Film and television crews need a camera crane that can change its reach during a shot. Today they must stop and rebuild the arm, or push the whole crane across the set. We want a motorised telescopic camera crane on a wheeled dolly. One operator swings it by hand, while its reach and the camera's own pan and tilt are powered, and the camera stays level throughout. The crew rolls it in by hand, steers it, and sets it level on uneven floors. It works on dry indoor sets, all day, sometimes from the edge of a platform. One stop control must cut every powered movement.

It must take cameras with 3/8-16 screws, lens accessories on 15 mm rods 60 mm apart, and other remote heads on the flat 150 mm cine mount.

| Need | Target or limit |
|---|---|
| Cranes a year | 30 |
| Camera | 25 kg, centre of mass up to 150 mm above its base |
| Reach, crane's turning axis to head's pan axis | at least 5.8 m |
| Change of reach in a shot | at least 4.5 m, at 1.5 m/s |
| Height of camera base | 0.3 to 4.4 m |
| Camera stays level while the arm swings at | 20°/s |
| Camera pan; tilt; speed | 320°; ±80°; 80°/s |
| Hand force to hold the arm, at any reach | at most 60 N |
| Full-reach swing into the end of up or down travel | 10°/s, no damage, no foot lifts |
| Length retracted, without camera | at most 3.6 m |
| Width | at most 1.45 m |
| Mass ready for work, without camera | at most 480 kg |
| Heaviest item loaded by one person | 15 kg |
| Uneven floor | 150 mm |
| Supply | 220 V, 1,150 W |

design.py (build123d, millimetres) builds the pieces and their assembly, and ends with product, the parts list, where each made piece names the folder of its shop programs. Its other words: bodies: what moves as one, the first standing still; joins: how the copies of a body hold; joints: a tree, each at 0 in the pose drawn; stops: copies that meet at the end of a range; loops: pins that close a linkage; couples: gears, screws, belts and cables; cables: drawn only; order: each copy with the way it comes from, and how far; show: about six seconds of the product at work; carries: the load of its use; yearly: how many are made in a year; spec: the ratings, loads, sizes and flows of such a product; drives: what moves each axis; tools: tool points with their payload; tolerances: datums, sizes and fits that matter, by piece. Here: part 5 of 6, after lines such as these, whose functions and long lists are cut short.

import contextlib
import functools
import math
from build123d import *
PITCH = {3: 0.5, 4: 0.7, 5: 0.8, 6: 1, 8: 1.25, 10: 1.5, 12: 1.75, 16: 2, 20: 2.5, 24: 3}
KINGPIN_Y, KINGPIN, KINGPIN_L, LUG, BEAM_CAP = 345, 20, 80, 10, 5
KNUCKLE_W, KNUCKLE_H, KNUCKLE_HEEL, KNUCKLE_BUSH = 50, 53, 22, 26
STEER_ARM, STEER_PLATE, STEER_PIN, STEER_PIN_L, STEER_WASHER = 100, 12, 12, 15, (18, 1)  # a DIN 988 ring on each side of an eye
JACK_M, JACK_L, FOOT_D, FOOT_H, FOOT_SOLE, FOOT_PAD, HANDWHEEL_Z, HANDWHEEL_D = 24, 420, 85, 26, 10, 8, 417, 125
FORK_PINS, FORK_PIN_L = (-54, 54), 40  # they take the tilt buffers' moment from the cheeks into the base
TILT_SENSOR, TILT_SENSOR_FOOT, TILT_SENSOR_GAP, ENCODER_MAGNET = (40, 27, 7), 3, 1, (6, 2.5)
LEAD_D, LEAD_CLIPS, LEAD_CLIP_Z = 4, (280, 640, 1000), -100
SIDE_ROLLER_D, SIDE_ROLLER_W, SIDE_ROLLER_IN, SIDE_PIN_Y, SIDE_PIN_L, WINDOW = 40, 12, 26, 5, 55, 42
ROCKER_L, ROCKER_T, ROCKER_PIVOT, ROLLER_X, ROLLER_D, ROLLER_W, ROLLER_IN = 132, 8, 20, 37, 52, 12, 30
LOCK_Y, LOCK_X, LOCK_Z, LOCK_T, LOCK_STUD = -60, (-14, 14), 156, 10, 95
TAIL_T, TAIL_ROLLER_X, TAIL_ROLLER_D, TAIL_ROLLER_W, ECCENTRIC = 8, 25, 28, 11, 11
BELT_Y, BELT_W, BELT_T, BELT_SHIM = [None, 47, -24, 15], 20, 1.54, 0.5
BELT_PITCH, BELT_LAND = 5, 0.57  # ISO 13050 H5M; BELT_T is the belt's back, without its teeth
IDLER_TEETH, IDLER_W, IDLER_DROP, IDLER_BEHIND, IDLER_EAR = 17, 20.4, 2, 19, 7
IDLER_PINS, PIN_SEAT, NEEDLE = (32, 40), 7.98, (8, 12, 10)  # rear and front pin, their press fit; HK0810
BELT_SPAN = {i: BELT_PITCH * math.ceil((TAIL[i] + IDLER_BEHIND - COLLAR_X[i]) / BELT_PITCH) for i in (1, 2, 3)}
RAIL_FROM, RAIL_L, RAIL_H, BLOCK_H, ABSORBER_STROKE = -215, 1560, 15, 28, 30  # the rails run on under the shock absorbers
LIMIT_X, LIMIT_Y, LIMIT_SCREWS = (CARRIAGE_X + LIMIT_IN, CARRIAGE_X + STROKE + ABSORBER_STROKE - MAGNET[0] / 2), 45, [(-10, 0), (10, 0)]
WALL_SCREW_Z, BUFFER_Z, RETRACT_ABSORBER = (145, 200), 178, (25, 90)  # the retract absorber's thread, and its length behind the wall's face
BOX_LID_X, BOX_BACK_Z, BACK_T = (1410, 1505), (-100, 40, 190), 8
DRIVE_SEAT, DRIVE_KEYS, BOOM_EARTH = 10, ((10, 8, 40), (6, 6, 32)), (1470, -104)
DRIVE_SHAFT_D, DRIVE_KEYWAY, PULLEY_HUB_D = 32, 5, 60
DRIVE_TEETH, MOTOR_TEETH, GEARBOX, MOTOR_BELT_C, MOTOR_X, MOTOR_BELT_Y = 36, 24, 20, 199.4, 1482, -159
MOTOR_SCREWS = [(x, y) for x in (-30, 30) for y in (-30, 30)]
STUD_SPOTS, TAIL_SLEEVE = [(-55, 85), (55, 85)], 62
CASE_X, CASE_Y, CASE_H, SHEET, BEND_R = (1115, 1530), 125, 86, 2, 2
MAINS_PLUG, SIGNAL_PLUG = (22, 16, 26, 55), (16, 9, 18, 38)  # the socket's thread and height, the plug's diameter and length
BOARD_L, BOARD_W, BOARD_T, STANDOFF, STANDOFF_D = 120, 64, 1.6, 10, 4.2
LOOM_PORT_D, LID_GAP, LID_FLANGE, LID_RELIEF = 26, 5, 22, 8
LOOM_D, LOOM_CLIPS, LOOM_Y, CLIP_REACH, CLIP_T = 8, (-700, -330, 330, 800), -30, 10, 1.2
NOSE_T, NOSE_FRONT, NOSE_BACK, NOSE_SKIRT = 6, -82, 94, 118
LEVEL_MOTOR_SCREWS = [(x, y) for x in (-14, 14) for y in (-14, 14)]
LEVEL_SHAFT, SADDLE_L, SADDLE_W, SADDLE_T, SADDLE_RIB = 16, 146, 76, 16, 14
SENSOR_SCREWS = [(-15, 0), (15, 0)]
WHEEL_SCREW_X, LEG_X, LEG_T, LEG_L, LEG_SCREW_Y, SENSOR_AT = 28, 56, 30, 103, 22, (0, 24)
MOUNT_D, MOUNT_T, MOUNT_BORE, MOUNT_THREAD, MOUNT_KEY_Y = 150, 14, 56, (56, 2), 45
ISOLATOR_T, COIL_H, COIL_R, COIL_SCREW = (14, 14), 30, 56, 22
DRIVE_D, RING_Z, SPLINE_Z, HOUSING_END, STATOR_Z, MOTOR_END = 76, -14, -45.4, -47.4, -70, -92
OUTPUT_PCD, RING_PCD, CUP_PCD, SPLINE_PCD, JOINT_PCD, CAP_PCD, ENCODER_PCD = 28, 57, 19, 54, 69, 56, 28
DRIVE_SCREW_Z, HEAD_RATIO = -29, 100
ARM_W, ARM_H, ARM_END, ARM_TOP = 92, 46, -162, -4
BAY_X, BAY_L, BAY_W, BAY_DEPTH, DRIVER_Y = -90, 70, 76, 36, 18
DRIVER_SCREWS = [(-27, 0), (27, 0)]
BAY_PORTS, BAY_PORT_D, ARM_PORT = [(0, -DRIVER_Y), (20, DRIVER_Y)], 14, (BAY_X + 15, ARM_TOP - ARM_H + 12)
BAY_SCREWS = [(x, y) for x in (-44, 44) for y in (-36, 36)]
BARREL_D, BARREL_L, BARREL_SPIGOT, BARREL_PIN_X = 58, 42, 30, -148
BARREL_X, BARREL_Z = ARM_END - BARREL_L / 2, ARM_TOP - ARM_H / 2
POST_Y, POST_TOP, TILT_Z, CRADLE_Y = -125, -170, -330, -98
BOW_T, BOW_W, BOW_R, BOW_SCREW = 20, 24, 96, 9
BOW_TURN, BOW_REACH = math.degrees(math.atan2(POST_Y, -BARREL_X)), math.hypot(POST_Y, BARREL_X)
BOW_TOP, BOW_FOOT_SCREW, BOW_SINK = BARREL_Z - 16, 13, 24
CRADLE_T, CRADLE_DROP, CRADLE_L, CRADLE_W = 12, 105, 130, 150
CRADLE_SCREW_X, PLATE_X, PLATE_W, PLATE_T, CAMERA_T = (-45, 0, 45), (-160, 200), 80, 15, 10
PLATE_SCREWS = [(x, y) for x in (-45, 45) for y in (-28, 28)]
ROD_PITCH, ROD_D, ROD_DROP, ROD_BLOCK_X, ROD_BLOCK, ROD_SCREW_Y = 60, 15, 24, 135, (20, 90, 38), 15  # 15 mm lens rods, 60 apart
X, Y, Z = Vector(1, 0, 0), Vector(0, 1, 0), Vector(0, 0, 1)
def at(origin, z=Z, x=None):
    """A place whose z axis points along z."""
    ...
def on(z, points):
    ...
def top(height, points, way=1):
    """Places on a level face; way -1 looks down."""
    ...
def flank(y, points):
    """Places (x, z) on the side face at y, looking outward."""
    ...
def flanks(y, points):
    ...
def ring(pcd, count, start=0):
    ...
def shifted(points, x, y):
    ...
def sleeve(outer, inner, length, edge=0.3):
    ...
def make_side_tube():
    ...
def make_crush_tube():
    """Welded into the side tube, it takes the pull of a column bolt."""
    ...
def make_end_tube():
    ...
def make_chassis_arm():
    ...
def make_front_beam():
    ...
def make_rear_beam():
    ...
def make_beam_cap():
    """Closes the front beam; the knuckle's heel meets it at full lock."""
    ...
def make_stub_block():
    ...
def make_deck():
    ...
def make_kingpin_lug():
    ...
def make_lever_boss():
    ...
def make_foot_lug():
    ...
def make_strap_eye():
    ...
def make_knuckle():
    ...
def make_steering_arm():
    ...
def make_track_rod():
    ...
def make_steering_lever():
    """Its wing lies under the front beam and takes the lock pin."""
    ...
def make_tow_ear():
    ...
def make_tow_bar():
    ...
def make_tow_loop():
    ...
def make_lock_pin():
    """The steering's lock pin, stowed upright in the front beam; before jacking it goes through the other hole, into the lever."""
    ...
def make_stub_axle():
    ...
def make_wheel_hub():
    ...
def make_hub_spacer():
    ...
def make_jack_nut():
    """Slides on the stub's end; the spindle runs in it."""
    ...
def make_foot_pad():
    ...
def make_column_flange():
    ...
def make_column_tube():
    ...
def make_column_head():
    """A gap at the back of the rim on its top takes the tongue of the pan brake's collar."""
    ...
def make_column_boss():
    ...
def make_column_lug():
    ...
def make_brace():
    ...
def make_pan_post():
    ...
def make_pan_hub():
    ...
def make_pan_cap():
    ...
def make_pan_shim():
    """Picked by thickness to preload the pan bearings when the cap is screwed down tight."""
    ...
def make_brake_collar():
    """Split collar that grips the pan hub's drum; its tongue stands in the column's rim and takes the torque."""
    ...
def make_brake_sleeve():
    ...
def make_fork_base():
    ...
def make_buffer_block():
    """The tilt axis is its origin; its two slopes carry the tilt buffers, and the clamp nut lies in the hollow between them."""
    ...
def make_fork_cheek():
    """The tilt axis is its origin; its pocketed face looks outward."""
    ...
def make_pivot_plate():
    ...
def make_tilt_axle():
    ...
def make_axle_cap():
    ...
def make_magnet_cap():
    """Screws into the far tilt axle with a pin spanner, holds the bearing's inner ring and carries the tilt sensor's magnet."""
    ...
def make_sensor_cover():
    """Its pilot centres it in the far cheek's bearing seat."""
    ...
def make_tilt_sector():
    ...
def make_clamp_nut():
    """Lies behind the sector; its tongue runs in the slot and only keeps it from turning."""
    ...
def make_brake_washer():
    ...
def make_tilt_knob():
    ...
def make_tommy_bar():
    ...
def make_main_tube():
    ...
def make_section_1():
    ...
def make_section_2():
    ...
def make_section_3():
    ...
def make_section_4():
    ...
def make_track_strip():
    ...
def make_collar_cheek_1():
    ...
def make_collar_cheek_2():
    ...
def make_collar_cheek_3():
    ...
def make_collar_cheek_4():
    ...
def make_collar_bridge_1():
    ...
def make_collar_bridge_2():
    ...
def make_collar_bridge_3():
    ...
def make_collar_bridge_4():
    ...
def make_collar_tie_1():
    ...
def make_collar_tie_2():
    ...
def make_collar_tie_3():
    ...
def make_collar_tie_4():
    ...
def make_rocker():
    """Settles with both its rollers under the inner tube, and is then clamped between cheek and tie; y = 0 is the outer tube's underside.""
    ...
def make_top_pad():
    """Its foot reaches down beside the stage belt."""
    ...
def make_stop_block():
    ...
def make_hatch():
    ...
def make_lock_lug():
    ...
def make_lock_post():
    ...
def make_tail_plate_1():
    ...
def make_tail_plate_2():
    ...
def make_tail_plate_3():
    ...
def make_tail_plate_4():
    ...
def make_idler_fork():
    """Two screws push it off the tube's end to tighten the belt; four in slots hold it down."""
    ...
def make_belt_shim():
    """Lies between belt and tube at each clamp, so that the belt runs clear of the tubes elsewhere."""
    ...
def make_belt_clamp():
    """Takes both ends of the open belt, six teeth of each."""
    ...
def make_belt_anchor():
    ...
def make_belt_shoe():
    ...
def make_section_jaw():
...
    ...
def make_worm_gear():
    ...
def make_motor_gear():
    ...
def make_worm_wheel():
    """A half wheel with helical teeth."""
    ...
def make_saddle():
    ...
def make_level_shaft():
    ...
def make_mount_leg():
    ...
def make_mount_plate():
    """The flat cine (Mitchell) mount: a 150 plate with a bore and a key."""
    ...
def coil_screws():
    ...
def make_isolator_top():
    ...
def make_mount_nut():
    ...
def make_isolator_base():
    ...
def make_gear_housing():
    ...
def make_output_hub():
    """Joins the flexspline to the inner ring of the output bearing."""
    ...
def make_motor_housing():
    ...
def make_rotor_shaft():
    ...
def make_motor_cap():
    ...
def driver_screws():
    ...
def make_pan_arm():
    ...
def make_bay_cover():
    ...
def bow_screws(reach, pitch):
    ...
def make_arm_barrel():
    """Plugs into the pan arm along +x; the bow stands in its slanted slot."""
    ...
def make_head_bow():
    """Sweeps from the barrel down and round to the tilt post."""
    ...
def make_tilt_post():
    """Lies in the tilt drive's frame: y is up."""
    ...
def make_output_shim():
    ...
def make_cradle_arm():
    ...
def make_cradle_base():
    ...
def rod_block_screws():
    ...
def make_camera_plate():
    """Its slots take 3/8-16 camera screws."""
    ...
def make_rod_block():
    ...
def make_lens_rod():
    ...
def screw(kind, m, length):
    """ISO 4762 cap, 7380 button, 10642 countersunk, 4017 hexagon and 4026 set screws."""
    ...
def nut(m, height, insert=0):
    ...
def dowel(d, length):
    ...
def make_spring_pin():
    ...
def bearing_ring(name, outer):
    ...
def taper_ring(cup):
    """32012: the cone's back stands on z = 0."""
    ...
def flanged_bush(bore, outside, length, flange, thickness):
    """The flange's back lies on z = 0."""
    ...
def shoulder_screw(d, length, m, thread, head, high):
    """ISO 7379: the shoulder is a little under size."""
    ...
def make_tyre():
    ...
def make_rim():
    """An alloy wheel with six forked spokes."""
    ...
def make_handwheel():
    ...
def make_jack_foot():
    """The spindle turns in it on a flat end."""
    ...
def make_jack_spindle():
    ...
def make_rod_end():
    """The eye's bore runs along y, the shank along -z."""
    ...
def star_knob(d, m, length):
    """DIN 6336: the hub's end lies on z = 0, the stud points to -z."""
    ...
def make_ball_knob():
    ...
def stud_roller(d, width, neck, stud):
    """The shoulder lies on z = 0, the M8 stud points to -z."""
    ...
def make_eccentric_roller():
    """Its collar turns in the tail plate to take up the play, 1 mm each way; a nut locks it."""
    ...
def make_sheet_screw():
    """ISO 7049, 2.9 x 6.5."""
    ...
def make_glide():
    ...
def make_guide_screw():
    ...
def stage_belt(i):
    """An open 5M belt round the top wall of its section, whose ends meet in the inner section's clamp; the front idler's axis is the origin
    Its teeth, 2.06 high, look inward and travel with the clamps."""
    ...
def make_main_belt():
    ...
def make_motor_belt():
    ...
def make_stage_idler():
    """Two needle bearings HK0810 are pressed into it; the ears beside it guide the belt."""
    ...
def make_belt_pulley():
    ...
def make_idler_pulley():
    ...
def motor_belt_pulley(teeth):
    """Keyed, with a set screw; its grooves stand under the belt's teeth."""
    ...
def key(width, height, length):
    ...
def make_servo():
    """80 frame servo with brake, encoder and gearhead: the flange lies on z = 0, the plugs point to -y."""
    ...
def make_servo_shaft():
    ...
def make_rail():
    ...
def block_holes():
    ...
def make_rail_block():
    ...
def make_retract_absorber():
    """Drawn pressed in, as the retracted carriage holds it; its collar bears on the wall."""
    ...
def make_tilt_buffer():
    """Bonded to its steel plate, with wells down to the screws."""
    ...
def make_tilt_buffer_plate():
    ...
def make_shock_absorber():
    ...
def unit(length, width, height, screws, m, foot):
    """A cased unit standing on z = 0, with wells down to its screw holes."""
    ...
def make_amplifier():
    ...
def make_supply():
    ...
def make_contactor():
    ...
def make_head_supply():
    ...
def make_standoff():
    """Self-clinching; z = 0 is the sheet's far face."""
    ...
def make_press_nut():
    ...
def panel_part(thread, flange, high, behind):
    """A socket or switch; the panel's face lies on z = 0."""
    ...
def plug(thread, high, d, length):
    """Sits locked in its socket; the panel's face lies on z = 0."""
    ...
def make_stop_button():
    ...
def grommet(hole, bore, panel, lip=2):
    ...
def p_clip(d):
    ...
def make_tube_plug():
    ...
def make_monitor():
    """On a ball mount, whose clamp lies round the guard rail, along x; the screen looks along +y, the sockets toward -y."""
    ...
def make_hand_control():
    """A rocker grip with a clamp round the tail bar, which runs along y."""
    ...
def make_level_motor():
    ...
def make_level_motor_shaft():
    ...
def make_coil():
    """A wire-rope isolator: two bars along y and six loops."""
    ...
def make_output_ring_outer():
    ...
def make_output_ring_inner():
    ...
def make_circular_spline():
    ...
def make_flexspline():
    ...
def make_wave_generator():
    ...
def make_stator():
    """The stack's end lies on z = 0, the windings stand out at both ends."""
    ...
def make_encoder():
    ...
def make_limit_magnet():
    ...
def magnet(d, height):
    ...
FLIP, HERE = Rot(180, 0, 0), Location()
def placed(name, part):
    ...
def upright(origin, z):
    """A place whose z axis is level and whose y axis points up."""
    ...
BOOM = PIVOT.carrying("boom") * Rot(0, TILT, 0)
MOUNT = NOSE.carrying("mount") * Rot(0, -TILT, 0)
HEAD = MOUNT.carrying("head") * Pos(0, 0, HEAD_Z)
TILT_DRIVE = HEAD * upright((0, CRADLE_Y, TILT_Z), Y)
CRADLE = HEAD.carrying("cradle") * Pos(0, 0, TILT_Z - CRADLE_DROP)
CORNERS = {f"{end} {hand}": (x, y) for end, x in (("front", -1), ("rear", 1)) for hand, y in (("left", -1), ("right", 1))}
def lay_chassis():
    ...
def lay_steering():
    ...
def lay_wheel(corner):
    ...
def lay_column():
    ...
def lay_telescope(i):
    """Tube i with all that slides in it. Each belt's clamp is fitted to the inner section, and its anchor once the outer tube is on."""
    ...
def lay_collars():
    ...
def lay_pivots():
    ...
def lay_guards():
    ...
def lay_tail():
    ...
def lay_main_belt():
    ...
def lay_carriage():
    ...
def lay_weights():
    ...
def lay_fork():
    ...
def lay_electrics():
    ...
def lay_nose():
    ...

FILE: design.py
def lay_drive(housing, output, axis):
    """A head drive from its output bearing down; housing turns against the body output."""
    out, rotor = housing.carrying(output), housing.carrying(f"{axis} rotor")
    spline = Pos(0, 0, SPLINE_Z) * FLIP
    housing.put("Gear housing")
    with housing.aside(f"{axis} output", Z, 30):
        housing.step([housing.copy("Output bearing outer ring", Pos(0, 0, RING_Z)), out.copy("Output bearing inner ring", Pos(0, 0, RING_Z))])
        out.put("Output hub", HERE, -Z, 20)
        out.screws("Cap", 3, 12, top(RING_Z - 6.5, ring(OUTPUT_PCD, 6), -1))
    housing.screws("Cap", 3, 16, top(RING_Z + 8.7, ring(RING_PCD, 6)))
    out.put("Flexspline", spline, travel=40)
    out.screws("Cap", 3, 10, top(SPLINE_Z + 17.8, ring(CUP_PCD, 6, 30), -1))
    housing.put("Circular spline", spline, travel=15)
    housing.screws("Cap", 3, 12, top(SPLINE_Z - 6.5, ring(SPLINE_PCD, 6, 30), -1))
    with housing.aside(f"{axis} motor", -Z, 20):
        case = housing.put("Motor housing")
        housing.bearing("688", Pos(0, 0, -64), rotor.body, -Z, seat=case)
        housing.put("Stator", Pos(0, 0, STATOR_Z), -Z, 35, glue=case)
        with housing.aside(f"{axis} rotor", -Z, 60):
            shaft = rotor.put("Rotor shaft")
            rotor.put("Rotor", Pos(0, 0, STATOR_Z - 14), -Z, 30, glue=shaft)
        housing.bearing("688", Pos(0, 0, MOTOR_END - 2), rotor.body, -Z, 15, shaft=shaft)
        housing.put("Motor cap", HERE, -Z, 15)
        housing.screws("Cap", 3, 12, top(MOTOR_END - 6, ring(CAP_PCD, 4), -1))
        rotor.put("Encoder magnet", Pos(0, 0, MOTOR_END - 3) * FLIP, travel=10, glue=shaft)
        housing.put("Encoder", Pos(0, 0, MOTOR_END - 6) * FLIP, travel=10)
        housing.screws("Cap", 3, 10, top(MOTOR_END - 10, ring(ENCODER_PCD, 2), -1))
        rotor.put("Wave generator", spline, -Z, 20)
        rotor.put("Set screw M3x5", [spline * at((9, 0, 8.8), X)], travel=35)
    housing.screws("Cap", 3, 20, top(-60, ring(JOINT_PCD, 4, 45), -1))


def lay_head():
    base, low = HEAD.carrying("mount"), ARM_TOP - ARM_H
    cradle = TILT_DRIVE.carrying("cradle")
    with HEAD.aside("head", -Z, 60):
        HEAD.put("Arm grommet", flank(-ARM_W / 2, [ARM_PORT]), travel=15, snap=HEAD.put("Pan arm"))
        with HEAD.aside("pan drive", Z, 120):
            lay_drive(HEAD, "mount", "head pan")
        HEAD.screws("Button", 5, 16, flanks(ARM_W / 2, [(0, DRIVE_SCREW_Z)]))
        HEAD.put("Motor driver", top(low + BAY_DEPTH, [(BAY_X, -DRIVER_Y), (BAY_X, DRIVER_Y)], -1), travel=45)
        HEAD.screws("Cap", 3, 10, top(low + BAY_DEPTH - 4, driver_screws(), -1))
        cover = HEAD.put("Bay cover", Pos(BAY_X, 0, low - SHEET), -Z, 10)
        HEAD.put("Bay grommet", top(low - SHEET, shifted(BAY_PORTS, BAY_X, 0), -1), travel=15, snap=cover)
        HEAD.screws("Button", 3, 8, top(low - SHEET, shifted(BAY_SCREWS, BAY_X, 0), -1))
        bow = HEAD * Pos(BARREL_X, 0, 0) * Rot(0, 0, BOW_TURN)
        with HEAD.aside("tilt arm", -X, 35):
            TILT_DRIVE.put("Tilt post")
            with TILT_DRIVE.aside("tilt drive", Z, 120):
                lay_drive(TILT_DRIVE, "cradle", "head tilt")
            TILT_DRIVE.screws("Button", 5, 16, [at((x * ARM_W / 2, 0, DRIVE_SCREW_Z), X * x) for x in (-1, 1)])
            bow.put("Head bow", upright((0, BOW_T / 2, BOW_TOP), -Y), Y, 20)
            bow.screws("Cap", 6, 25, top(POST_TOP + BOW_W - 9, bow_screws(BOW_REACH, BOW_FOOT_SCREW)))
            HEAD.put("Arm barrel", Pos(BARREL_X, 0, BARREL_Z), travel=35)
            bow.screws("Cap", 6, 30, top(BARREL_Z + BARREL_D / 2 - BOW_SINK, bow_screws(0, BOW_SCREW)))
        HEAD.screws("Cap", 6, 30, top(ARM_TOP - 4, [(BARREL_PIN_X, 0)]))
        cradle.put("Output shim", travel=15)
        with CRADLE.aside("cradle", Y, 30):
            CRADLE.put("Cradle base")
            cradle.put("Cradle arm", HERE, -Z, 20)
            cradle.screws("Sunk", 6, 25, top(0, [(x, PLATE_T / 2 - CRADLE_DROP) for x in CRADLE_SCREW_X], -1))
            CRADLE.put("Camera plate", Pos(0, 0, PLATE_T), travel=20)
            CRADLE.put("Rod block", [upright((x - ROD_BLOCK[0] / 2, 0, PLATE_T), X) for x in (-ROD_BLOCK_X, ROD_BLOCK_X)], -Y, 20)
            CRADLE.screws("Sunk", 6, 20, top(PLATE_T + CAMERA_T, PLATE_SCREWS + rod_block_screws()))
            CRADLE.put("Lens rod", on(X, [(PLATE_X[0], y, PLATE_T - ROD_DROP) for y in (-ROD_PITCH / 2, ROD_PITCH / 2)]), travel=320)
            CRADLE.screws("Set", 5, 8, flanks((ROD_PITCH + ROD_D) / 2 + 8, [(x, PLATE_T - ROD_DROP) for x in (-ROD_BLOCK_X, ROD_BLOCK_X)]))
        cradle.screws("Cap", 3, 16, top(CRADLE_T - 3.5, ring(OUTPUT_PCD, 6)))
        with base.aside("isolator base", Z, 20):
            base.put("Isolator base")
            base.put("Rope coil", [Rot(0, 0, 90 * k) * Pos(COIL_R, 0, ISOLATOR_T[1]) for k in range(4)], travel=20)
            base.screws("Sunk", 5, 20, top(0, coil_screws(), -1))
        base.screws("Cap", 3, 16, top(ISOLATOR_T[1] - 5, ring(OUTPUT_PCD, 6)))
        plate_face = MOUNT * Pos(0, 0, -LEG_L - MOUNT_T)
        upper = plate_face.put("Isolator top", travel=20)
        plate_face.screws("Sunk", 5, 20, top(0, coil_screws()))
        plate_face.put("Dowel 8x25", Pos(0, MOUNT_KEY_Y, -ISOLATOR_T[0] + 1), travel=30, press=upper)
    MOUNT.put("Mount nut", Pos(0, 0, -LEG_L), path=[Z * 30, Y * 100])


lay_chassis()
lay_steering()
for corner in CORNERS:
    lay_wheel(corner)
lay_column()
with BOOM.aside("boom", Z, 300):
    lay_telescope(0)
    lay_collars()
    lay_pivots()
    lay_guards()
    lay_carriage()
    lay_tail()
    lay_main_belt()
    lay_electrics()
lay_fork()
lay_nose()
lay_head()
lay_weights()


if __name__ == "__main__":
    assembly = Compound(children=[
        *placed("Side tube", make_side_tube()),  # Side tube
        *placed("End tube", make_end_tube()),  # End tube
        *placed("Crush tube", make_crush_tube()),  # Crush tube
        *placed("Deck", make_deck()),  # Deck
        *placed("Chassis arm", make_chassis_arm()),  # Chassis arm
        *placed("Foot lug", make_foot_lug()),  # Foot lug
        *placed("Front beam", make_front_beam()),  # Front beam
        *placed("Rear beam", make_rear_beam()),  # Rear beam
        *placed("Beam cap", make_beam_cap()),  # Beam cap
        *placed("Stub block", make_stub_block()),  # Stub block
        *placed("Kingpin lug", make_kingpin_lug()),  # Kingpin lug
        *placed("Strap eye", make_strap_eye()),  # Strap eye
        *placed("Lever boss", make_lever_boss()),  # Lever boss
        *placed("Lock pin", make_lock_pin()),  # Lock pin
        *placed("Knuckle", make_knuckle()),  # Knuckle
        *placed("Steering arm", make_steering_arm()),  # Steering arm
        *placed("Steering lever", make_steering_lever()),  # Steering lever
        *placed("Tow ear", make_tow_ear()),  # Tow ear
        *placed("Track rod", make_track_rod()),  # Track rod
        *placed("Tow bar", make_tow_bar()),  # Tow bar
        *placed("Tow loop", make_tow_loop()),  # Tow loop
        *placed("Stub axle", make_stub_axle()),  # Stub axle
        *placed("Wheel hub", make_wheel_hub()),  # Wheel hub
        *placed("Hub spacer", make_hub_spacer()),  # Hub spacer
        *placed("Jack nut", make_jack_nut()),  # Jack nut
        *placed("Foot pad", make_foot_pad()),  # Foot pad
        *placed("Column flange", make_column_flange()),  # Column flange
        *placed("Column tube", make_column_tube()),  # Column tube
        *placed("Column head", make_column_head()),  # Column head
        *placed("Column lug", make_column_lug()),  # Column lug
        *placed("Column boss", make_column_boss()),  # Column boss
        *placed("Brace", make_brace()),  # Brace
        *placed("Pan post", make_pan_post()),  # Pan post
        *placed("Brake collar", make_brake_collar()),  # Brake collar
        *placed("Pan hub", make_pan_hub()),  # Pan hub
        *placed("Pan shim", make_pan_shim()),  # Pan shim
        *placed("Pan cap", make_pan_cap()),  # Pan cap
        *placed("Brake sleeve", make_brake_sleeve()),  # Brake sleeve
        *placed("Fork base", make_fork_base()),  # Fork base
        *placed("Buffer block", make_buffer_block()),  # Buffer block
        *placed("Main tube", make_main_tube()),  # Main tube
        *placed("Track strip", make_track_strip()),  # Track strip
        *placed("Section 1", make_section_1()),  # Section 1
        *placed("Tail plate 1", make_tail_plate_1()),  # Tail plate 1
        *placed("Idler fork", make_idler_fork()),  # Idler fork
        *placed("Section 2", make_section_2()),  # Section 2
        *placed("Tail plate 2", make_tail_plate_2()),  # Tail plate 2
        *placed("Section 3", make_section_3()),  # Section 3
        *placed("Tail plate 3", make_tail_plate_3()),  # Tail plate 3
        *placed("Section 4", make_section_4()),  # Section 4
        *placed("Tail plate 4", make_tail_plate_4()),  # Tail plate 4
        *placed("Belt shim", make_belt_shim()),  # Belt shim
        *placed("Belt clamp", make_belt_clamp()),  # Belt clamp
        *placed("Belt anchor", make_belt_anchor()),  # Belt anchor
        *placed("Belt shoe", make_belt_shoe()),  # Belt shoe
        *placed("Section jaw", make_section_jaw()),  # Section jaw
        *placed("Collar cheek 1", make_collar_cheek_1()),  # Collar cheek 1
        *placed("Rocker", make_rocker()),  # Rocker
        *placed("Collar tie 1", make_collar_tie_1()),  # Collar tie 1
        *placed("Collar bridge 1", make_collar_bridge_1()),  # Collar bridge 1
        *placed("Top pad", make_top_pad()),  # Top pad
        *placed("Lock lug", make_lock_lug()),  # Lock lug
        *placed("Hatch", make_hatch()),  # Hatch
        *placed("Collar cheek 2", make_collar_cheek_2()),  # Collar cheek 2
        *placed("Collar tie 2", make_collar_tie_2()),  # Collar tie 2
        *placed("Collar bridge 2", make_collar_bridge_2()),  # Collar bridge 2
        *placed("Lock post", make_lock_post()),  # Lock post
        *placed("Collar cheek 3", make_collar_cheek_3()),  # Collar cheek 3
        *placed("Collar tie 3", make_collar_tie_3()),  # Collar tie 3
        *placed("Collar bridge 3", make_collar_bridge_3()),  # Collar bridge 3
        *placed("Collar cheek 4", make_collar_cheek_4()),  # Collar cheek 4
        *placed("Collar tie 4", make_collar_tie_4()),  # Collar tie 4
        *placed("Collar bridge 4", make_collar_bridge_4()),  # Collar bridge 4
        *placed("Stop block", make_stop_block()),  # Stop block
        *placed("Pivot plate", make_pivot_plate()),  # Pivot plate
        *placed("Tilt axle", make_tilt_axle()),  # Tilt axle
        *placed("Tilt sector", make_tilt_sector()),  # Tilt sector
        *placed("Guard rail", make_guard_rail()),  # Guard rail
        *placed("Rail foot", make_rail_foot()),  # Rail foot
        *placed("Front hoop", make_front_hoop()),  # Front hoop
        *placed("Slider", make_slider()),  # Slider
        *placed("Carriage riser", make_carriage_riser()),  # Carriage riser
        *placed("Box spacer", make_box_spacer()),  # Box spacer
        *placed("Far side", make_far_side()),  # Far side
        *placed("Buffer wall", make_buffer_wall()),  # Buffer wall
        *placed("Drive shaft", make_drive_shaft()),  # Drive shaft
        *placed("Drive side", make_drive_side()),  # Drive side
        *placed("Tail bar", make_tail_bar()),  # Tail bar
        *placed("Upper hoop", make_upper_hoop()),  # Upper hoop
        *placed("Lower hoop", make_lower_hoop()),  # Lower hoop
        *placed("Bar flange", make_bar_flange()),  # Bar flange
        *placed("Rail tee", make_rail_tee()),  # Rail tee
        *placed("Belt cover", make_belt_cover()),  # Belt cover
        *placed("Housing side", make_housing_side()),  # Housing side
        *placed("Idler axle", make_idler_axle()),  # Idler axle
        *placed("Idler sleeve", make_idler_sleeve()),  # Idler sleeve
        *placed("Housing front", make_housing_front()),  # Housing front
        *placed("Housing back", make_housing_back()),  # Housing back
        *placed("Housing lid", make_housing_lid()),  # Housing lid
        *placed("Box lid", make_box_lid()),  # Box lid
        *placed("Box back", make_box_back()),  # Box back
        *placed("Speed sign", make_speed_sign()),  # Speed sign
        *placed("Tail sleeve", make_tail_sleeve()),  # Tail sleeve
        *placed("Case", make_case()),  # Case
        *placed("Main board", make_main_board()),  # Main board
        *placed("Case lid", make_case_lid()),  # Case lid
        *placed("Clamp nut", make_clamp_nut()),  # Clamp nut
        *placed("Brake washer", make_brake_washer()),  # Brake washer
        *placed("Fork cheek", make_fork_cheek()),  # Fork cheek
        *placed("Axle cap", make_axle_cap()),  # Axle cap
        *placed("Magnet cap", make_magnet_cap()),  # Magnet cap
        *placed("Sensor cover", make_sensor_cover()),  # Sensor cover
        *placed("Tilt knob", make_tilt_knob()),  # Tilt knob
        *placed("Tommy bar", make_tommy_bar()),  # Tommy bar
        *placed("Worm", make_worm()),  # Worm
        *placed("Motor block", make_motor_block()),  # Motor block
        *placed("Worm block", make_worm_block()),  # Worm block
        *placed("Worm gear", make_worm_gear()),  # Worm gear
        *placed("Motor gear", make_motor_gear()),  # Motor gear
        *placed("Worm guard", make_worm_guard()),  # Worm guard
        *placed("Nose side", make_nose_side()),  # Nose side
        *placed("Saddle", make_saddle()),  # Saddle
        *placed("Worm wheel", make_worm_wheel()),  # Worm wheel
        *placed("Mount leg", make_mount_leg()),  # Mount leg
        *placed("Level shaft", make_level_shaft()),  # Level shaft
        *placed("Mount plate", make_mount_plate()),  # Mount plate
        *placed("Nose lid", make_nose_lid()),  # Nose lid
        *placed("Nose front", make_nose_front()),  # Nose front
        *placed("Pan arm", make_pan_arm()),  # Pan arm
        *placed("Gear housing", make_gear_housing()),  # Gear housing
        *placed("Output hub", make_output_hub()),  # Output hub
        *placed("Motor housing", make_motor_housing()),  # Motor housing
        *placed("Rotor shaft", make_rotor_shaft()),  # Rotor shaft
        *placed("Motor cap", make_motor_cap()),  # Motor cap
        *placed("Bay cover", make_bay_cover()),  # Bay cover
        *placed("Tilt post", make_tilt_post()),  # Tilt post
        *placed("Head bow", make_head_bow()),  # Head bow
        *placed("Arm barrel", make_arm_barrel()),  # Arm barrel
        *placed("Output shim", make_output_shim()),  # Output shim
        *placed("Cradle base", make_cradle_base()),  # Cradle base
        *placed("Cradle arm", make_cradle_arm()),  # Cradle arm
        *placed("Camera plate", make_camera_plate()),  # Camera plate
        *placed("Rod block", make_rod_block()),  # Rod block
        *placed("Lens rod", make_lens_rod()),  # Lens rod
        *placed("Isolator base", make_isolator_base()),  # Isolator base
        *placed("Isolator top", make_isolator_top()),  # Isolator top
        *placed("Mount nut", make_mount_nut()),  # Mount nut
        *placed("Weight bar", make_weight_bar()),  # Weight bar
        *placed("Weight rib", make_weight_rib()),  # Weight rib
        *placed("Weight hanger", make_weight_hanger()),  # Weight hanger
        *placed("Carriage jaw", make_carriage_jaw()),  # Carriage jaw
        *placed("Thin weight", make_thin_weight()),  # Thin weight
        *placed("Weight", make_weight()),  # Weight
        *placed("Weight keeper", make_weight_keeper()),  # Weight keeper
        *placed("Trim bracket", make_trim_bracket()),  # Trim bracket
        *placed("Trim weight", make_trim_weight()),  # Trim weight
        *placed("Trim washer", make_trim_washer()),  # Trim washer
        *placed("Amplifier", make_amplifier()),  # Amplifier
        *placed("Arm grommet", grommet(BAY_PORT_D, 9, (ARM_W - BAY_W) / 2, 0.8)),  # Arm grommet
        *placed("Axle nut", nut(20, 18, 6)),  # Axle nut
        *placed("Ball knob", make_ball_knob()),  # Ball knob
        *placed("Bay grommet", grommet(BAY_PORT_D, 9, SHEET)),  # Bay grommet
        *placed("Bearing 6001 inner ring", bearing_ring("6001", False)),  # Bearing 6001 inner ring
        *placed("Bearing 6001 outer ring", bearing_ring("6001", True)),  # Bearing 6001 outer ring
        *placed("Bearing 6003 inner ring", bearing_ring("6003", False)),  # Bearing 6003 inner ring
        *placed("Bearing 6003 outer ring", bearing_ring("6003", True)),  # Bearing 6003 outer ring
        *placed("Bearing 6004 inner ring", bearing_ring("6004", False)),  # Bearing 6004 inner ring
        *placed("Bearing 6004 outer ring", bearing_ring("6004", True)),  # Bearing 6004 outer ring
        *placed("Bearing 6005 inner ring", bearing_ring("6005", False)),  # Bearing 6005 inner ring
        *placed("Bearing 6005 outer ring", bearing_ring("6005", True)),  # Bearing 6005 outer ring
        *placed("Bearing 6205 inner ring", bearing_ring("6205", False)),  # Bearing 6205 inner ring
        *placed("Bearing 6205 outer ring", bearing_ring("6205", True)),  # Bearing 6205 outer ring
        *placed("Bearing 688 inner ring", bearing_ring("688", False)),  # Bearing 688 inner ring
        *placed("Bearing 688 outer ring", bearing_ring("688", True)),  # Bearing 688 outer ring
        *placed("Belt pulley", make_belt_pulley()),  # Belt pulley
        *placed("Bottom roller", stud_roller(ROLLER_D, ROLLER_W, ROLLER_IN - ROCKER_T - ROLLER_W / 2, 8)),  # Bottom roller
        *placed("Brake knob", star_knob(40, 8, 70)),  # Brake knob
        *placed("Button screw M3x8", screw("Button", 3, 8)),  # Button screw M3x8
        *placed("Button screw M4x10", screw("Button", 4, 10)),  # Button screw M4x10
        *placed("Button screw M4x16", screw("Button", 4, 16)),  # Button screw M4x16
        *placed("Button screw M4x6", screw("Button", 4, 6)),  # Button screw M4x6
        *placed("Button screw M4x8", screw("Button", 4, 8)),  # Button screw M4x8
        *placed("Button screw M5x12", screw("Button", 5, 12)),  # Button screw M5x12
        *placed("Button screw M5x14", screw("Button", 5, 14)),  # Button screw M5x14
        *placed("Button screw M5x16", screw("Button", 5, 16)),  # Button screw M5x16
        *placed("Button screw M5x20", screw("Button", 5, 20)),  # Button screw M5x20
        *placed("Button screw M6x16", screw("Button", 6, 16)),  # Button screw M6x16
        *placed("Cap screw M10x25", screw("Cap", 10, 25)),  # Cap screw M10x25
        *placed("Cap screw M10x35", screw("Cap", 10, 35)),  # Cap screw M10x35
        *placed("Cap screw M12x30", screw("Cap", 12, 30)),  # Cap screw M12x30
        *placed("Cap screw M3x10", screw("Cap", 3, 10)),  # Cap screw M3x10
        *placed("Cap screw M3x12", screw("Cap", 3, 12)),  # Cap screw M3x12
        *placed("Cap screw M3x16", screw("Cap", 3, 16)),  # Cap screw M3x16
        *placed("Cap screw M3x20", screw("Cap", 3, 20)),  # Cap screw M3x20
        *placed("Cap screw M3x8", screw("Cap", 3, 8)),  # Cap screw M3x8
        *placed("Cap screw M4x10", screw("Cap", 4, 10)),  # Cap screw M4x10
        *placed("Cap screw M4x16", screw("Cap", 4, 16)),  # Cap screw M4x16
        *placed("Cap screw M4x20", screw("Cap", 4, 20)),  # Cap screw M4x20
        *placed("Cap screw M4x30", screw("Cap", 4, 30)),  # Cap screw M4x30
        *placed("Cap screw M4x45", screw("Cap", 4, 45)),  # Cap screw M4x45
        *placed("Cap screw M4x50", screw("Cap", 4, 50)),  # Cap screw M4x50
        *placed("Cap screw M4x8", screw("Cap", 4, 8)),  # Cap screw M4x8
        *placed("Cap screw M5x16", screw("Cap", 5, 16)),  # Cap screw M5x16
        *placed("Cap screw M5x20", screw("Cap", 5, 20)),  # Cap screw M5x20
        *placed("Cap screw M5x25", screw("Cap", 5, 25)),  # Cap screw M5x25
        *placed("Cap screw M6x14", screw("Cap", 6, 14)),  # Cap screw M6x14
        *placed("Cap screw M6x16", screw("Cap", 6, 16)),  # Cap screw M6x16
        *placed("Cap screw M6x20", screw("Cap", 6, 20)),  # Cap screw M6x20
        *placed("Cap screw M6x25", screw("Cap", 6, 25)),  # Cap screw M6x25
        *placed("Cap screw M6x30", screw("Cap", 6, 30)),  # Cap screw M6x30
        *placed("Cap screw M6x45", screw("Cap", 6, 45)),  # Cap screw M6x45
        *placed("Cap screw M8x20", screw("Cap", 8, 20)),  # Cap screw M8x20
        *placed("Cap screw M8x25", screw("Cap", 8, 25)),  # Cap screw M8x25
        *placed("Cap screw M8x30", screw("Cap", 8, 30)),  # Cap screw M8x30
        *placed("Cap screw M8x45", screw("Cap", 8, 45)),  # Cap screw M8x45
        *placed("Circular spline", make_circular_spline()),  # Circular spline
        *placed("Contactor", make_contactor()),  # Contactor
        *placed("Control supply", make_supply()),  # Control supply
        *placed("Dowel 6x55", dowel(6, 55)),  # Dowel 6x55
        *placed("Dowel 8x25", dowel(8, 25)),  # Dowel 8x25
        *placed("Earth nut", nut(4, 3.2)),  # Earth nut
        *placed("Eccentric roller", make_eccentric_roller()),  # Eccentric roller
        *placed("Encoder", make_encoder()),  # Encoder
        *placed("Encoder magnet", magnet(*ENCODER_MAGNET)),  # Encoder magnet
        *placed("Flexspline", make_flexspline()),  # Flexspline
        *placed("Glide", make_glide()),  # Glide
        *placed("Guide block", make_rail_block()),  # Guide block
        *placed("Guide rail", make_rail()),  # Guide rail
        *placed("Guide screw", make_guide_screw()),  # Guide screw
        *placed("Hand control", make_hand_control()),  # Hand control
        *placed("Handwheel", make_handwheel()),  # Handwheel
        *placed("Hardened pin 8x32", dowel(8, 32)),  # Hardened pin 8x32
        *placed("Hardened pin 8x40", dowel(8, 40)),  # Hardened pin 8x40
        *placed("Head supply", make_head_supply()),  # Head supply
        *placed("Hex screw M10x55", screw("Hex", 10, 55)),  # Hex screw M10x55
        *placed("Hex screw M10x90", screw("Hex", 10, 90)),  # Hex screw M10x90
        *placed("Hex screw M12x40", screw("Hex", 12, 40)),  # Hex screw M12x40
        *placed("Hex screw M8x70", screw("Hex", 8, 70)),  # Hex screw M8x70
        *placed("Idler pulley", make_idler_pulley()),  # Idler pulley
        *placed("Inlet plug", plug(*MAINS_PLUG)),  # Inlet plug
        *placed("Jack foot", make_jack_foot()),  # Jack foot
        *placed("Jack spindle", make_jack_spindle()),  # Jack spindle
        *placed("Key 6x6x32", key(*DRIVE_KEYS[1])),  # Key 6x6x32
        *placed("Key 10x8x40", key(*DRIVE_KEYS[0])),  # Key 10x8x40
        *placed("Lead clip", p_clip(LEAD_D)),  # Lead clip
        *placed("Kingpin", shoulder_screw(KINGPIN, KINGPIN_L, 16, 22, 30, 14)),  # Kingpin
        *placed("Kingpin bush", flanged_bush(KINGPIN, KNUCKLE_BUSH, 15, 32, 3)),  # Kingpin bush
        *placed("Large pulley", motor_belt_pulley(DRIVE_TEETH)),  # Large pulley
        *placed("Level bush", flanged_bush(LEVEL_SHAFT, LEVEL_SHAFT + 2, NOSE_T + 1.9, 24, 1.9)),  # Level bush
        *placed("Level motor", make_level_motor()),  # Level motor
        *placed("Level motor shaft", make_level_motor_shaft()),  # Level motor shaft
        *placed("Level sensor", unit(40, 18, 14, SENSOR_SCREWS, 3, 4)),  # Level sensor
        *placed("Limit magnet", make_limit_magnet()),  # Limit magnet
        *placed("Limit sensor", unit(30, 10, 44, LIMIT_SCREWS, 3, 4)),  # Limit sensor
        *placed("Lock knob", star_knob(20, 6, LOCK_STUD)),  # Lock knob
        *placed("Lock nut M10", nut(10, 8.4, 3)),  # Lock nut M10
        *placed("Lock nut M12", nut(12, 10.8, 3.6)),  # Lock nut M12
        *placed("Lock nut M16", nut(16, 14.8, 4.8)),  # Lock nut M16
        *placed("Lock nut M8", nut(8, 6.8, 2.4)),  # Lock nut M8
        *placed("Loom clip", p_clip(LOOM_D)),  # Loom clip
        *placed("Loom grommet", grommet(LOOM_PORT_D, 20, SHEET)),  # Loom grommet
        *placed("Main belt", make_main_belt()),  # Main belt
        *placed("Mains inlet", panel_part(22, 30, 16, 30)),  # Mains inlet
        *placed("Mains outlet", panel_part(22, 30, 16, 30)),  # Mains outlet
        *placed("Mains switch", panel_part(22, 28, 7, 30)),  # Mains switch
        *placed("Monitor", make_monitor()),  # Monitor
        *placed("Motor belt", make_motor_belt()),  # Motor belt

        *placed("Motor driver", unit(66, 32, 16, DRIVER_SCREWS, 3, 4)),  # Motor driver
        *placed("Motor grommet", grommet(40, 32, SHEET)),  # Motor grommet
        *placed("Motor pulley", motor_belt_pulley(MOTOR_TEETH)),  # Motor pulley
        *placed("Needle bearing", sleeve(NEEDLE[1], NEEDLE[0], NEEDLE[2])),  # Needle bearing
        *placed("Nose grommet", grommet(20, 16, NOSE_T)),  # Nose grommet
        *placed("Outlet plug", plug(*MAINS_PLUG)),  # Outlet plug
        *placed("Output bearing inner ring", make_output_ring_inner()),  # Output bearing inner ring
        *placed("Output bearing outer ring", make_output_ring_outer()),  # Output bearing outer ring
        *placed("Pan bearing cone", taper_ring(False)),  # Pan bearing cone
        *placed("Pan bearing cup", taper_ring(True)),  # Pan bearing cup
        *placed("Panel nut M16", nut(16, 3)),  # Panel nut M16
        *placed("Panel nut M22", nut(22, 3)),  # Panel nut M22
        *placed("Press nut", make_press_nut()),  # Press nut
        *placed("Rim", make_rim()),  # Rim
        *placed("Rod end", make_rod_end()),  # Rod end
        *placed("Rope coil", make_coil()),  # Rope coil
        *placed("Rotor", sleeve(33.8, 26, 14)),  # Rotor
        *placed("Retract absorber", make_retract_absorber()),  # Retract absorber
        *placed("Servo", make_servo()),  # Servo
        *placed("Servo shaft", make_servo_shaft()),  # Servo shaft
        *placed("Set screw M3x5", screw("Set", 3, 5)),  # Set screw M3x5
        *placed("Set screw M4x8", screw("Set", 4, 8)),  # Set screw M4x8
        *placed("Set screw M5x10", screw("Set", 5, 10)),  # Set screw M5x10
        *placed("Set screw M5x25", screw("Set", 5, 25)),  # Set screw M5x25
        *placed("Set screw M5x8", screw("Set", 5, 8)),  # Set screw M5x8
        *placed("Set screw M6x10", screw("Set", 6, 10)),  # Set screw M6x10
        *placed("Set screw M6x8", screw("Set", 6, 8)),  # Set screw M6x8
        *placed("Sheet screw", make_sheet_screw()),  # Sheet screw
        *placed("Shim ring", sleeve(28, 20, 2, 0.1)),  # Shim ring
        *placed("Shock absorber", make_shock_absorber()),  # Shock absorber
        *placed("Side roller", sleeve(SIDE_ROLLER_D, 6, SIDE_ROLLER_W, 1)),  # Side roller
        *placed("Signal plug", plug(*SIGNAL_PLUG)),  # Signal plug
        *placed("Signal socket", panel_part(16, 20, 9, 18)),  # Signal socket
        *placed("Slider knob", star_knob(40, 8, 30)),  # Slider knob
        *placed("Spring pin", make_spring_pin()),  # Spring pin
        *placed("Stage belt 1", stage_belt(1)),  # Stage belt 1
        *placed("Stage belt 2", stage_belt(2)),  # Stage belt 2
        *placed("Stage belt 3", stage_belt(3)),  # Stage belt 3
        *placed("Stage idler", make_stage_idler()),  # Stage idler
        *placed("Standoff", make_standoff()),  # Standoff
        *placed("Stator", make_stator()),  # Stator
        *placed("Steering pin", shoulder_screw(STEER_PIN, STEER_PIN_L, 10, 16, 18, 9)),  # Steering pin
        *placed("Steering washer", sleeve(STEER_WASHER[0], STEER_PIN, STEER_WASHER[1], 0.1)),  # Steering washer
        *placed("Stop button", make_stop_button()),  # Stop button
        *placed("Sunk screw M4x14", screw("Sunk", 4, 14)),  # Sunk screw M4x14
        *placed("Sunk screw M5x18", screw("Sunk", 5, 18)),  # Sunk screw M5x18
        *placed("Sunk screw M5x20", screw("Sunk", 5, 20)),  # Sunk screw M5x20
        *placed("Sunk screw M6x16", screw("Sunk", 6, 16)),  # Sunk screw M6x16
        *placed("Sunk screw M6x18", screw("Sunk", 6, 18)),  # Sunk screw M6x18
        *placed("Sunk screw M6x20", screw("Sunk", 6, 20)),  # Sunk screw M6x20
        *placed("Sunk screw M6x25", screw("Sunk", 6, 25)),  # Sunk screw M6x25
        *placed("Sunk screw M8x20", screw("Sunk", 8, 20)),  # Sunk screw M8x20
        *placed("Sunk screw M8x25", screw("Sunk", 8, 25)),  # Sunk screw M8x25
        *placed("Sunk screw M8x30", screw("Sunk", 8, 30)),  # Sunk screw M8x30
        *placed("Sunk screw M8x35", screw("Sunk", 8, 35)),  # Sunk screw M8x35
        *placed("Tail knob", star_knob(40, 8, BACK_T + TAIL_SLEEVE)),  # Tail knob
        *placed("Tail roller", stud_roller(TAIL_ROLLER_D, TAIL_ROLLER_W, 1, 8)),  # Tail roller
        *placed("Thin nut M10", nut(10, 5)),  # Thin nut M10
        *placed("Thin nut M12", nut(12, 6)),  # Thin nut M12
        *placed("Thin nut M24", nut(24, 12)),  # Thin nut M24
        *placed("Thin nut M8", nut(8, 4)),  # Thin nut M8
        *placed("Tilt buffer", make_tilt_buffer()),  # Tilt buffer
        *placed("Tilt buffer plate", make_tilt_buffer_plate()),  # Tilt buffer plate
        *placed("Tilt sensor", unit(*TILT_SENSOR, SENSOR_SCREWS, 3, TILT_SENSOR_FOOT)),  # Tilt sensor
        *placed("Tube plug", make_tube_plug()),  # Tube plug
        *placed("Tyre", make_tyre()),  # Tyre
        *placed("Washer M6", sleeve(12, 6.4, 1.6, 0.1)),  # Washer M6
        *placed("Wave generator", make_wave_generator()),  # Wave generator
    ])


# ---- Product

STEEL, FRAME_STEEL, SHAFT_STEEL, TOUGH_STEEL, ALLOY = "mild steel S235", "structural steel S355", "steel C45", "alloy steel 42CrMo4", "aluminium 6061-T6"
PAINT, ANODISED = "#1d1e20 paint", "#232426 anodised"
FOUR = range(1, 5)
MADE = [
    (FRAME_STEEL, PAINT, ["Side tube", "Crush tube", "End tube", "Chassis arm", "Front beam", "Rear beam", "Beam cap", "Stub block", "Deck", "Kingpin lug", "Lever boss", "Foot lug", "Knuckle", "Steering arm",
                          "Steering lever", "Tow ear", "Tow bar", "Tow loop", "Strap eye"]),
    (STEEL, PAINT, ["Weight", "Thin weight", "Trim weight"]),
    (STEEL, "blackened steel", ["Jack nut", "Slider", "Hub spacer", "Clamp nut"]),
    (SHAFT_STEEL, "blackened steel", ["Lock pin", "Pan post", "Pan cap", "Tilt axle", "Idler axle", "Level shaft", "Worm", "Worm gear", "Motor gear", "Rotor shaft"]),
    (TOUGH_STEEL, "blackened steel", ["Stub axle", "Drive shaft"]),
    (TOUGH_STEEL, "nickel", ["Tommy bar", "Tilt knob"]),
    ("stainless spring steel 301", "stainless steel", ["Track strip", "Belt shim", "Pan shim"]),
    (ALLOY, PAINT, ["Column flange", "Column tube", "Column head", "Column lug", "Column boss", "Guard rail", "Rail foot", "Front hoop", "Upper hoop", "Lower hoop", "Tail bar", "Bar flange"]),
    (ALLOY, ANODISED, ["Track rod", "Wheel hub", "Brace", "Pan hub", "Brake collar", "Brake sleeve", "Fork base", "Fork cheek", "Pivot plate", "Axle cap", "Main tube", "Hatch", "Lock lug", "Lock post",
                       *(f"{name} {i}" for name in ("Section", "Collar cheek", "Collar bridge", "Collar tie", "Tail plate") for i in FOUR), "Idler fork", "Belt clamp", "Belt anchor", "Belt shoe",
                       "Section jaw", "Carriage jaw", "Carriage riser", "Weight bar", "Weight rib", "Weight hanger", "Trim bracket", "Housing side", "Housing front", "Housing back",
                       "Housing lid", "Idler sleeve", "Tail sleeve", "Buffer wall", "Drive side", "Far side", "Box spacer", "Box lid", "Box back", "Rail tee", "Nose side", "Nose lid", "Nose front",
                       "Motor block", "Worm block", "Worm guard", "Saddle", "Mount leg", "Mount plate", "Gear housing", "Output hub", "Motor housing", "Motor cap", "Pan arm", "Bay cover", "Arm barrel", "Head bow",
                       "Tilt post", "Output shim", "Cradle arm", "Cradle base", "Camera plate", "Rod block"]),
    (ALLOY, "aluminium", ["Tilt sector", "Rocker", "Stop block", "Weight keeper", "Mount nut", "Lens rod"]),
    (ALLOY, "#b9a98c anodised", ["Isolator top", "Isolator base"]),
    ("aluminium 5052-H32", PAINT, ["Case", "Case lid"]),
    ("brass C360", "brass", ["Trim washer"]),
    ("phosphor bronze", "bronze", ["Worm wheel"]),
    ("acetal (POM)", "black plastic", ["Brake washer", "Top pad"]),
    ("rubber", "#e8955a rubber", ["Foot pad"]),
    ("ASA", "black plastic", ["Belt cover"]),
    ("FR4", "green", ["Main board"]),
    (ALLOY, ANODISED, ["Buffer block", "Magnet cap", "Sensor cover"]),
    (ALLOY, "#e8b820 paint", ["Speed sign"]),
]


def thread(m, places, length, male=False, pitch=None):
    """Threads that run from each place against its z axis."""
    return [{"male": male, "d": m, "pitch": pitch or PITCH[m], "from": list(p.position), "to": list((p * Pos(0, 0, -length)).position)} for p in places]


def stud(m, length, z=0):
    return thread(m, [Pos(0, 0, z)], length, True)


def fine(m, length):
    return thread(m, [HERE], length, True, 1)


def bought(name, finish, material=None, grams=None, threads=None, **words):
    words.update(material=material, grams=grams, threads=threads)
    return {"bought": name, "finish": finish, **{word: value for word, value in words.items() if value}}


BLACK, ZINC = "black plastic", "zinc steel"
REDUCER, TORQUE_MOTOR = "strain wave reducer, cup component set 17, 100 to 1, 24 N m", "frameless servo motor 24 V, stack 50 x 14, bore 26, 0.42 N m, with Hall sensors"
CROSSED_ROLLER, GUIDE = "sealed crossed roller bearing 20 x 70 x 12 with bolt holes, 8.35 kN", f"profile rail and carriage 15, standard, {RAIL_L} long"
SERVO = f"AC servo motor 220 V 750 W, 2.4 N m, 3000 rpm, with holding brake, encoder and planetary gearbox {GEARBOX} to 1"
GEAR_MOTOR = "planetary gear motor 52, 24 V 150 W, 280 rpm, 5 N m, with encoder"
JACK, GX16 = f"levelling screw M{JACK_M} x {JACK_L} with swivel foot {FOOT_D}, 20 kN", "circular connector GX16, 8 poles, 5 A, panel socket and plug"
INLET, OUTLET = (f"locking mains connector 250 V 16 A with earth, {end} M22 and plug" for end in ("inlet", "outlet"))
BLOCK_BUFFER = "polyurethane block buffer 50 x 25 x 30, 90 Shore A, bonded to a steel plate with two holes for M5, 40 J"
SCREWS = {"Cap": "ISO4762", "Button": "ISO7380", "Sunk": "ISO10642", "Hex": "ISO4017", "Set": "ISO4026"}
BOUGHT = {
    "Tyre": bought("pneumatic tyre 390 x 125, tubeless", "black rubber", "rubber", 3600),
    "Rim": bought("cast alloy wheel 244 x 108, four holes on 88", "aluminium", "aluminium A356", 2100, inside=PAINT),
    "Kingpin": bought("shoulder screw 20 x 80, M16, ISO 7379, 12.9", "blackened steel", "steel", 290, stud(16, 22, -KINGPIN_L)),
    "Steering pin": bought("shoulder screw 12 x 15, M10, ISO 7379, 12.9", "blackened steel", "steel", 38, stud(10, 16, -STEER_PIN_L)),
    "Steering washer": bought("shim ring 12 x 18 x 1, steel, DIN 988", "steel", "steel", 1.1),
    "Kingpin bush": bought("flanged solid bronze bush 20 x 26 x 15, flange 32 x 3, with graphite plugs", "bronze", "phosphor bronze", 35),
    "Level bush": bought("flanged plain bush 16 x 18 x 8, flange 24 x 2", BLACK, "PA6", 2),
    "Shim ring": bought("shim ring 20 x 28 x 2, steel, DIN 988", "steel", "steel", 5),
    "Axle nut": bought("ISO10511 M20x1.5", ZINC),
    "Spring pin": bought("slotted spring pin ISO 8752 8 x 50, heavy duty, 42.76 kN", "blackened steel", "spring steel", 11),
    "Washer M6": bought("ISO7089 M6", ZINC),
    "Sheet screw": bought("TAPPING 2.9x6.5", ZINC),
    "Jack spindle": bought(JACK, "blackened steel", "steel", 1250, stud(JACK_M, JACK_L - FOOT_H + FOOT_SOLE)),
    "Jack foot": bought(JACK, "aluminium", "aluminium", 210),
    "Handwheel": bought("spoked handwheel 125 with revolving handle, M24", PAINT, "aluminium", 330, thread(JACK_M, [Pos(0, 0, 22)], 22)),
    "Rod end": bought("male rod end M12, eye 32 x 16, 19 kN", "blackened steel", "steel", 85, stud(12, 33, -21)),
    "Pan bearing cone": bought("taper roller bearing 32012, 60 x 95 x 23", "steel", "steel", 400),
    "Pan bearing cup": bought("taper roller bearing 32012, 60 x 95 x 23", "steel", "steel", 190),
    "Brake knob": bought("star knob 40, stud M8 x 70, DIN 6336", BLACK, "PA6", 48, stud(8, 70)),
    "Slider knob": bought("star knob 40, stud M8 x 30 with nylon tip, DIN 6336", BLACK, "PA6", 32, stud(8, 30)),
    "Tail knob": bought("star knob 40, stud M8 x 70, DIN 6336", BLACK, "PA6", 48, stud(8, BACK_T + TAIL_SLEEVE)),
    "Lock knob": bought("star knob 20, stud M6 x 95, DIN 6336", BLACK, "PA6", 28, stud(6, LOCK_STUD)),
    "Ball knob": bought("ball knob 25, M6, DIN 319", "#d2261e plastic", "bakelite", 10, thread(6, [FLIP], 13)),
    "Bottom roller": bought("stud track roller 52 x 12 on sealed ball bearings, M8, 3 kN", "steel", "steel", 120, stud(8, 8)),
    "Tail roller": bought("stud track roller 28 x 11 on sealed needles, M8, 4 kN", "steel", "steel", 50, stud(8, 8)),
    "Eccentric roller": bought("eccentric stud track roller 28 x 11 on sealed needles, M8, 4 kN", "steel", "steel", 58, stud(8, 11.5, 0.5 - TAIL_T)),
    "Needle bearing": bought("drawn cup needle bearing HK0810, 8 x 12 x 10", "steel", "steel", 3),
    **{f"Hardened pin 8x{length}": bought(f"hardened dowel pin 8 m6 x {length}, steel, ISO 8734", "steel", "hardened steel, 60 HRC", round(0.39 * length)) for length in (*IDLER_PINS, FORK_PIN_L)},
    "Side roller": bought("polyurethane-tyred ball bearing roller 6 x 40 x 12", "#f0a01e plastic", "steel", 35),
    "Glide": bought("nylon glide 20, stud M10", "white plastic", "PA6", 4, stud(10, 26, -5)),
    "Guide screw": bought("nylon set screw M16 x 30", "white plastic", "PA6", 6, stud(16, 30)),
    **{f"Stage belt {i}": bought(f"timing belt 5M x {BELT_W}, open length of {2 * span // BELT_PITCH + IDLER_TEETH} teeth, polyurethane with fine-wire steel cords, for pulleys from 16 teeth, 2.4 kN working, 9.6 kN breaking",
                                 "black rubber", "rubber", round(0.167 * span), flexible=True) for i, span in BELT_SPAN.items()},
    "Stage idler": bought(f"timing idler pulley 5M x {BELT_W}, {IDLER_TEETH} teeth, no flanges, bore 12 for needle bearings", "aluminium", "aluminium", 18),
    "Main belt": bought("timing belt AT10 x 32, open length of 373 teeth, polyurethane with steel cords, 5 kN working", "black rubber", "rubber", 700, flexible=True),
    "Motor belt": bought("high-torque timing belt 8M x 30, 80 teeth, aramid cords, 2.5 kN working", "black rubber", "rubber", 110, flexible=True),
    "Belt pulley": bought(f"timing pulley AT10 x 32, 25 teeth, bore {DRIVE_SHAFT_D} with keyway", "aluminium", "aluminium", 430, thread(6, [at((0, PULLEY_HUB_D / 2, 26), Y)], (PULLEY_HUB_D - DRIVE_SHAFT_D) / 2)),
    "Idler pulley": bought("timing idler pulley AT10 x 32, 25 teeth, for two 6003 bearings", "aluminium", "aluminium", 370),
    "Large pulley": bought("timing pulley 8M x 30, 36 teeth, bore 20 with keyway", "aluminium", "aluminium", 520, thread(5, [at((0, 41, 0), Y)], 31)),
    "Motor pulley": bought("timing pulley 8M x 30, 24 teeth, bore 20 with keyway", "aluminium", "aluminium", 210, thread(5, [at((0, 26, 0), Y)], 16)),
    "Key 10x8x40": bought("parallel key DIN6885 A 10 x 8 x 40, steel C45", "steel", "steel", 24),
    "Key 6x6x32": bought("parallel key DIN6885 A 6 x 6 x 32, steel C45", "steel", "steel", 9),
    "Servo": bought(SERVO, PAINT, "aluminium", 5200, thread(6, top(0, MOTOR_SCREWS), 14)),
    "Servo shaft": bought(SERVO, "steel", "steel", 220),
    "Guide rail": bought(GUIDE, "steel", "steel", 2262),
    "Guide block": bought(GUIDE, "steel", "steel", 180, thread(4, top(BLOCK_H, block_holes()), 5)),
    "Retract absorber": bought("hydraulic shock absorber M25 x 1.5, stroke 25, 130 J, with stop collar", "blackened steel", "steel", 350, thread(RETRACT_ABSORBER[0], [HERE], RETRACT_ABSORBER[1] - 1, True, 1.5)),
    "Tilt buffer": bought(BLOCK_BUFFER, "black rubber", "polyurethane rubber", 34),
    "Tilt buffer plate": bought(BLOCK_BUFFER, "blackened steel", "steel", 28),
    "Shock absorber": bought("hydraulic shock absorber 48 x 110, 150 J, stud M10", "#b9a98c paint", "steel", 420, stud(10, 10)),
    "Limit magnet": bought("neodymium bar magnet 100 x 10 x 3, poles on its wide faces", "steel", "steel", 23),
    "Limit sensor": bought("magnetic limit switch 24 V, normally closed", BLACK, "PA6", 20),
    "Level sensor": bought("inclination sensor 5 V, 0.1 degree", BLACK, "aluminium", 25),
    "Tilt sensor": bought("touchless magnetic angle sensor 5 V, 0.5 to 4.5 V over 120 degrees, 12 bit, for a gap of 0.5 to 2, sealed, with a screened lead of 2 m", BLACK, "PA6", 45),
    "Amplifier": bought("servo amplifier 220 V 750 W, 12 A peak, with brake resistor and encoder output", "dark grey plastic", "aluminium", 950),
    "Control supply": bought("enclosed power supply 220 V to 24 V 6.5 A, 150 W, fused", "aluminium", "aluminium", 480),
    "Head supply": bought("sealed power supply 220 V to 24 V 13 A, 320 W, fused", "#8c9094 paint", "aluminium", 1200),
    "Contactor": bought("contactor, 4 poles, 230 V 12 A, coil 24 V 3 W", "grey plastic", "PA6", 220),
    "Standoff": bought(f"STANDOFF M3x{STANDOFF}", ZINC),
    "Mains inlet": bought(INLET, "#2457c5 plastic", "PA6", 18, fine(22, 9)),
    "Inlet plug": bought(INLET, "#2457c5 plastic", "PA6", 35),
    "Mains outlet": bought(OUTLET, "#2457c5 plastic", "PA6", 18, fine(22, 9)),
    "Outlet plug": bought(OUTLET, BLACK, "PA6", 35),
    "Mains switch": bought("two-pole mains switch 250 V with 10 A circuit breaker, M22", BLACK, "PA6", 30, fine(22, 9)),
    "Signal socket": bought(GX16, "chrome", "zinc", 14, fine(16, 9)),
    "Signal plug": bought(GX16, "chrome", "zinc", 20),
    "Panel nut M22": bought("panel nut M22 x 1, hexagon 27", "brass", "brass", 6, thread(22, [Pos(0, 0, 3)], 3, False, 1)),
    "Panel nut M16": bought("panel nut M16 x 1, hexagon 24", "brass", "brass", 6, thread(16, [Pos(0, 0, 3)], 3, False, 1)),
    "Press nut": bought("self-clinching nut M4 for 2 mm sheet", ZINC, "steel", 1, thread(4, [Pos(0, 0, 2.4)], 4.3)),
    "Bay grommet": bought("rubber grommet, hole 14, bore 9", "black rubber", "rubber", 1),
    "Arm grommet": bought("push-in rubber grommet, hole 14, bore 9, for a wall of 8", "black rubber", "rubber", 1),
    "Nose grommet": bought("rubber grommet, hole 20, bore 16, for a wall of 6", "black rubber", "rubber", 2),
    "Earth nut": bought("ISO4032 M4", "brass"),
    "Stop button": bought("emergency stop 22 mm, latching, two normally closed contacts, 24 V 6 A", "#d2261e plastic", "PA6", 45, fine(22, 14)),
    "Motor grommet": bought("rubber grommet, hole 40, bore 32", "black rubber", "rubber", 4),
    "Loom grommet": bought("rubber grommet, hole 26, bore 20", "black rubber", "rubber", 3),
    "Loom clip": bought("P-clip 8, nylon, M4", BLACK, "PA6", 1),
    "Lead clip": bought("P-clip 4, nylon, M4", BLACK, "PA6", 0.6),
    "Tube plug": bought("rubber tube plug 32", "black rubber", "rubber", 10),
    "Monitor": bought("7 inch field monitor 24 V 10 W on a ball mount with tube clamp 30", BLACK, "ABS", 760),
    "Hand control": bought("rocker hand control 5 V with tube clamp 32", BLACK, "ABS", 340),
    "Level motor": bought(GEAR_MOTOR, "steel", "steel", 1150, thread(4, top(0, LEVEL_MOTOR_SCREWS), 9)),
    "Level motor shaft": bought(GEAR_MOTOR, "steel", "steel", 35),
    "Rope coil": bought("wire rope isolator 56 x 30, M5", "stainless steel", "stainless steel 304", 55, thread(5, [p for z, way in ((COIL_H, 1), (0, -1)) for p in top(z, [(0, -COIL_SCREW), (0, COIL_SCREW)], way)], 7)),
    "Output bearing outer ring": bought(CROSSED_ROLLER, "steel", "steel", 205),
    "Output bearing inner ring": bought(CROSSED_ROLLER, "steel", "steel", 85, thread(3, top(12, ring(OUTPUT_PCD, 6)), 12)),
    "Circular spline": bought(REDUCER, "steel", "steel", 75),
    "Flexspline": bought(REDUCER, "steel", "steel", 30),
    "Wave generator": bought(REDUCER, "steel", "steel", 45, thread(3, [at((9.4, 0, 8.8), X)], 5.4)),
    "Stator": bought(TORQUE_MOTOR, "copper", "steel", 112),
    "Rotor": bought(TORQUE_MOTOR, "steel", "steel", 49),
    "Encoder magnet": bought("MAGNET 6x2.5", "steel"),
    "Encoder": bought("magnetic encoder module 5 V, 14 bit", BLACK, "PA6", 8),
    "Motor driver": bought("servo driver 24 V 8 A, 12 A peak, RS-485", "dark grey plastic", "aluminium", 45),
}
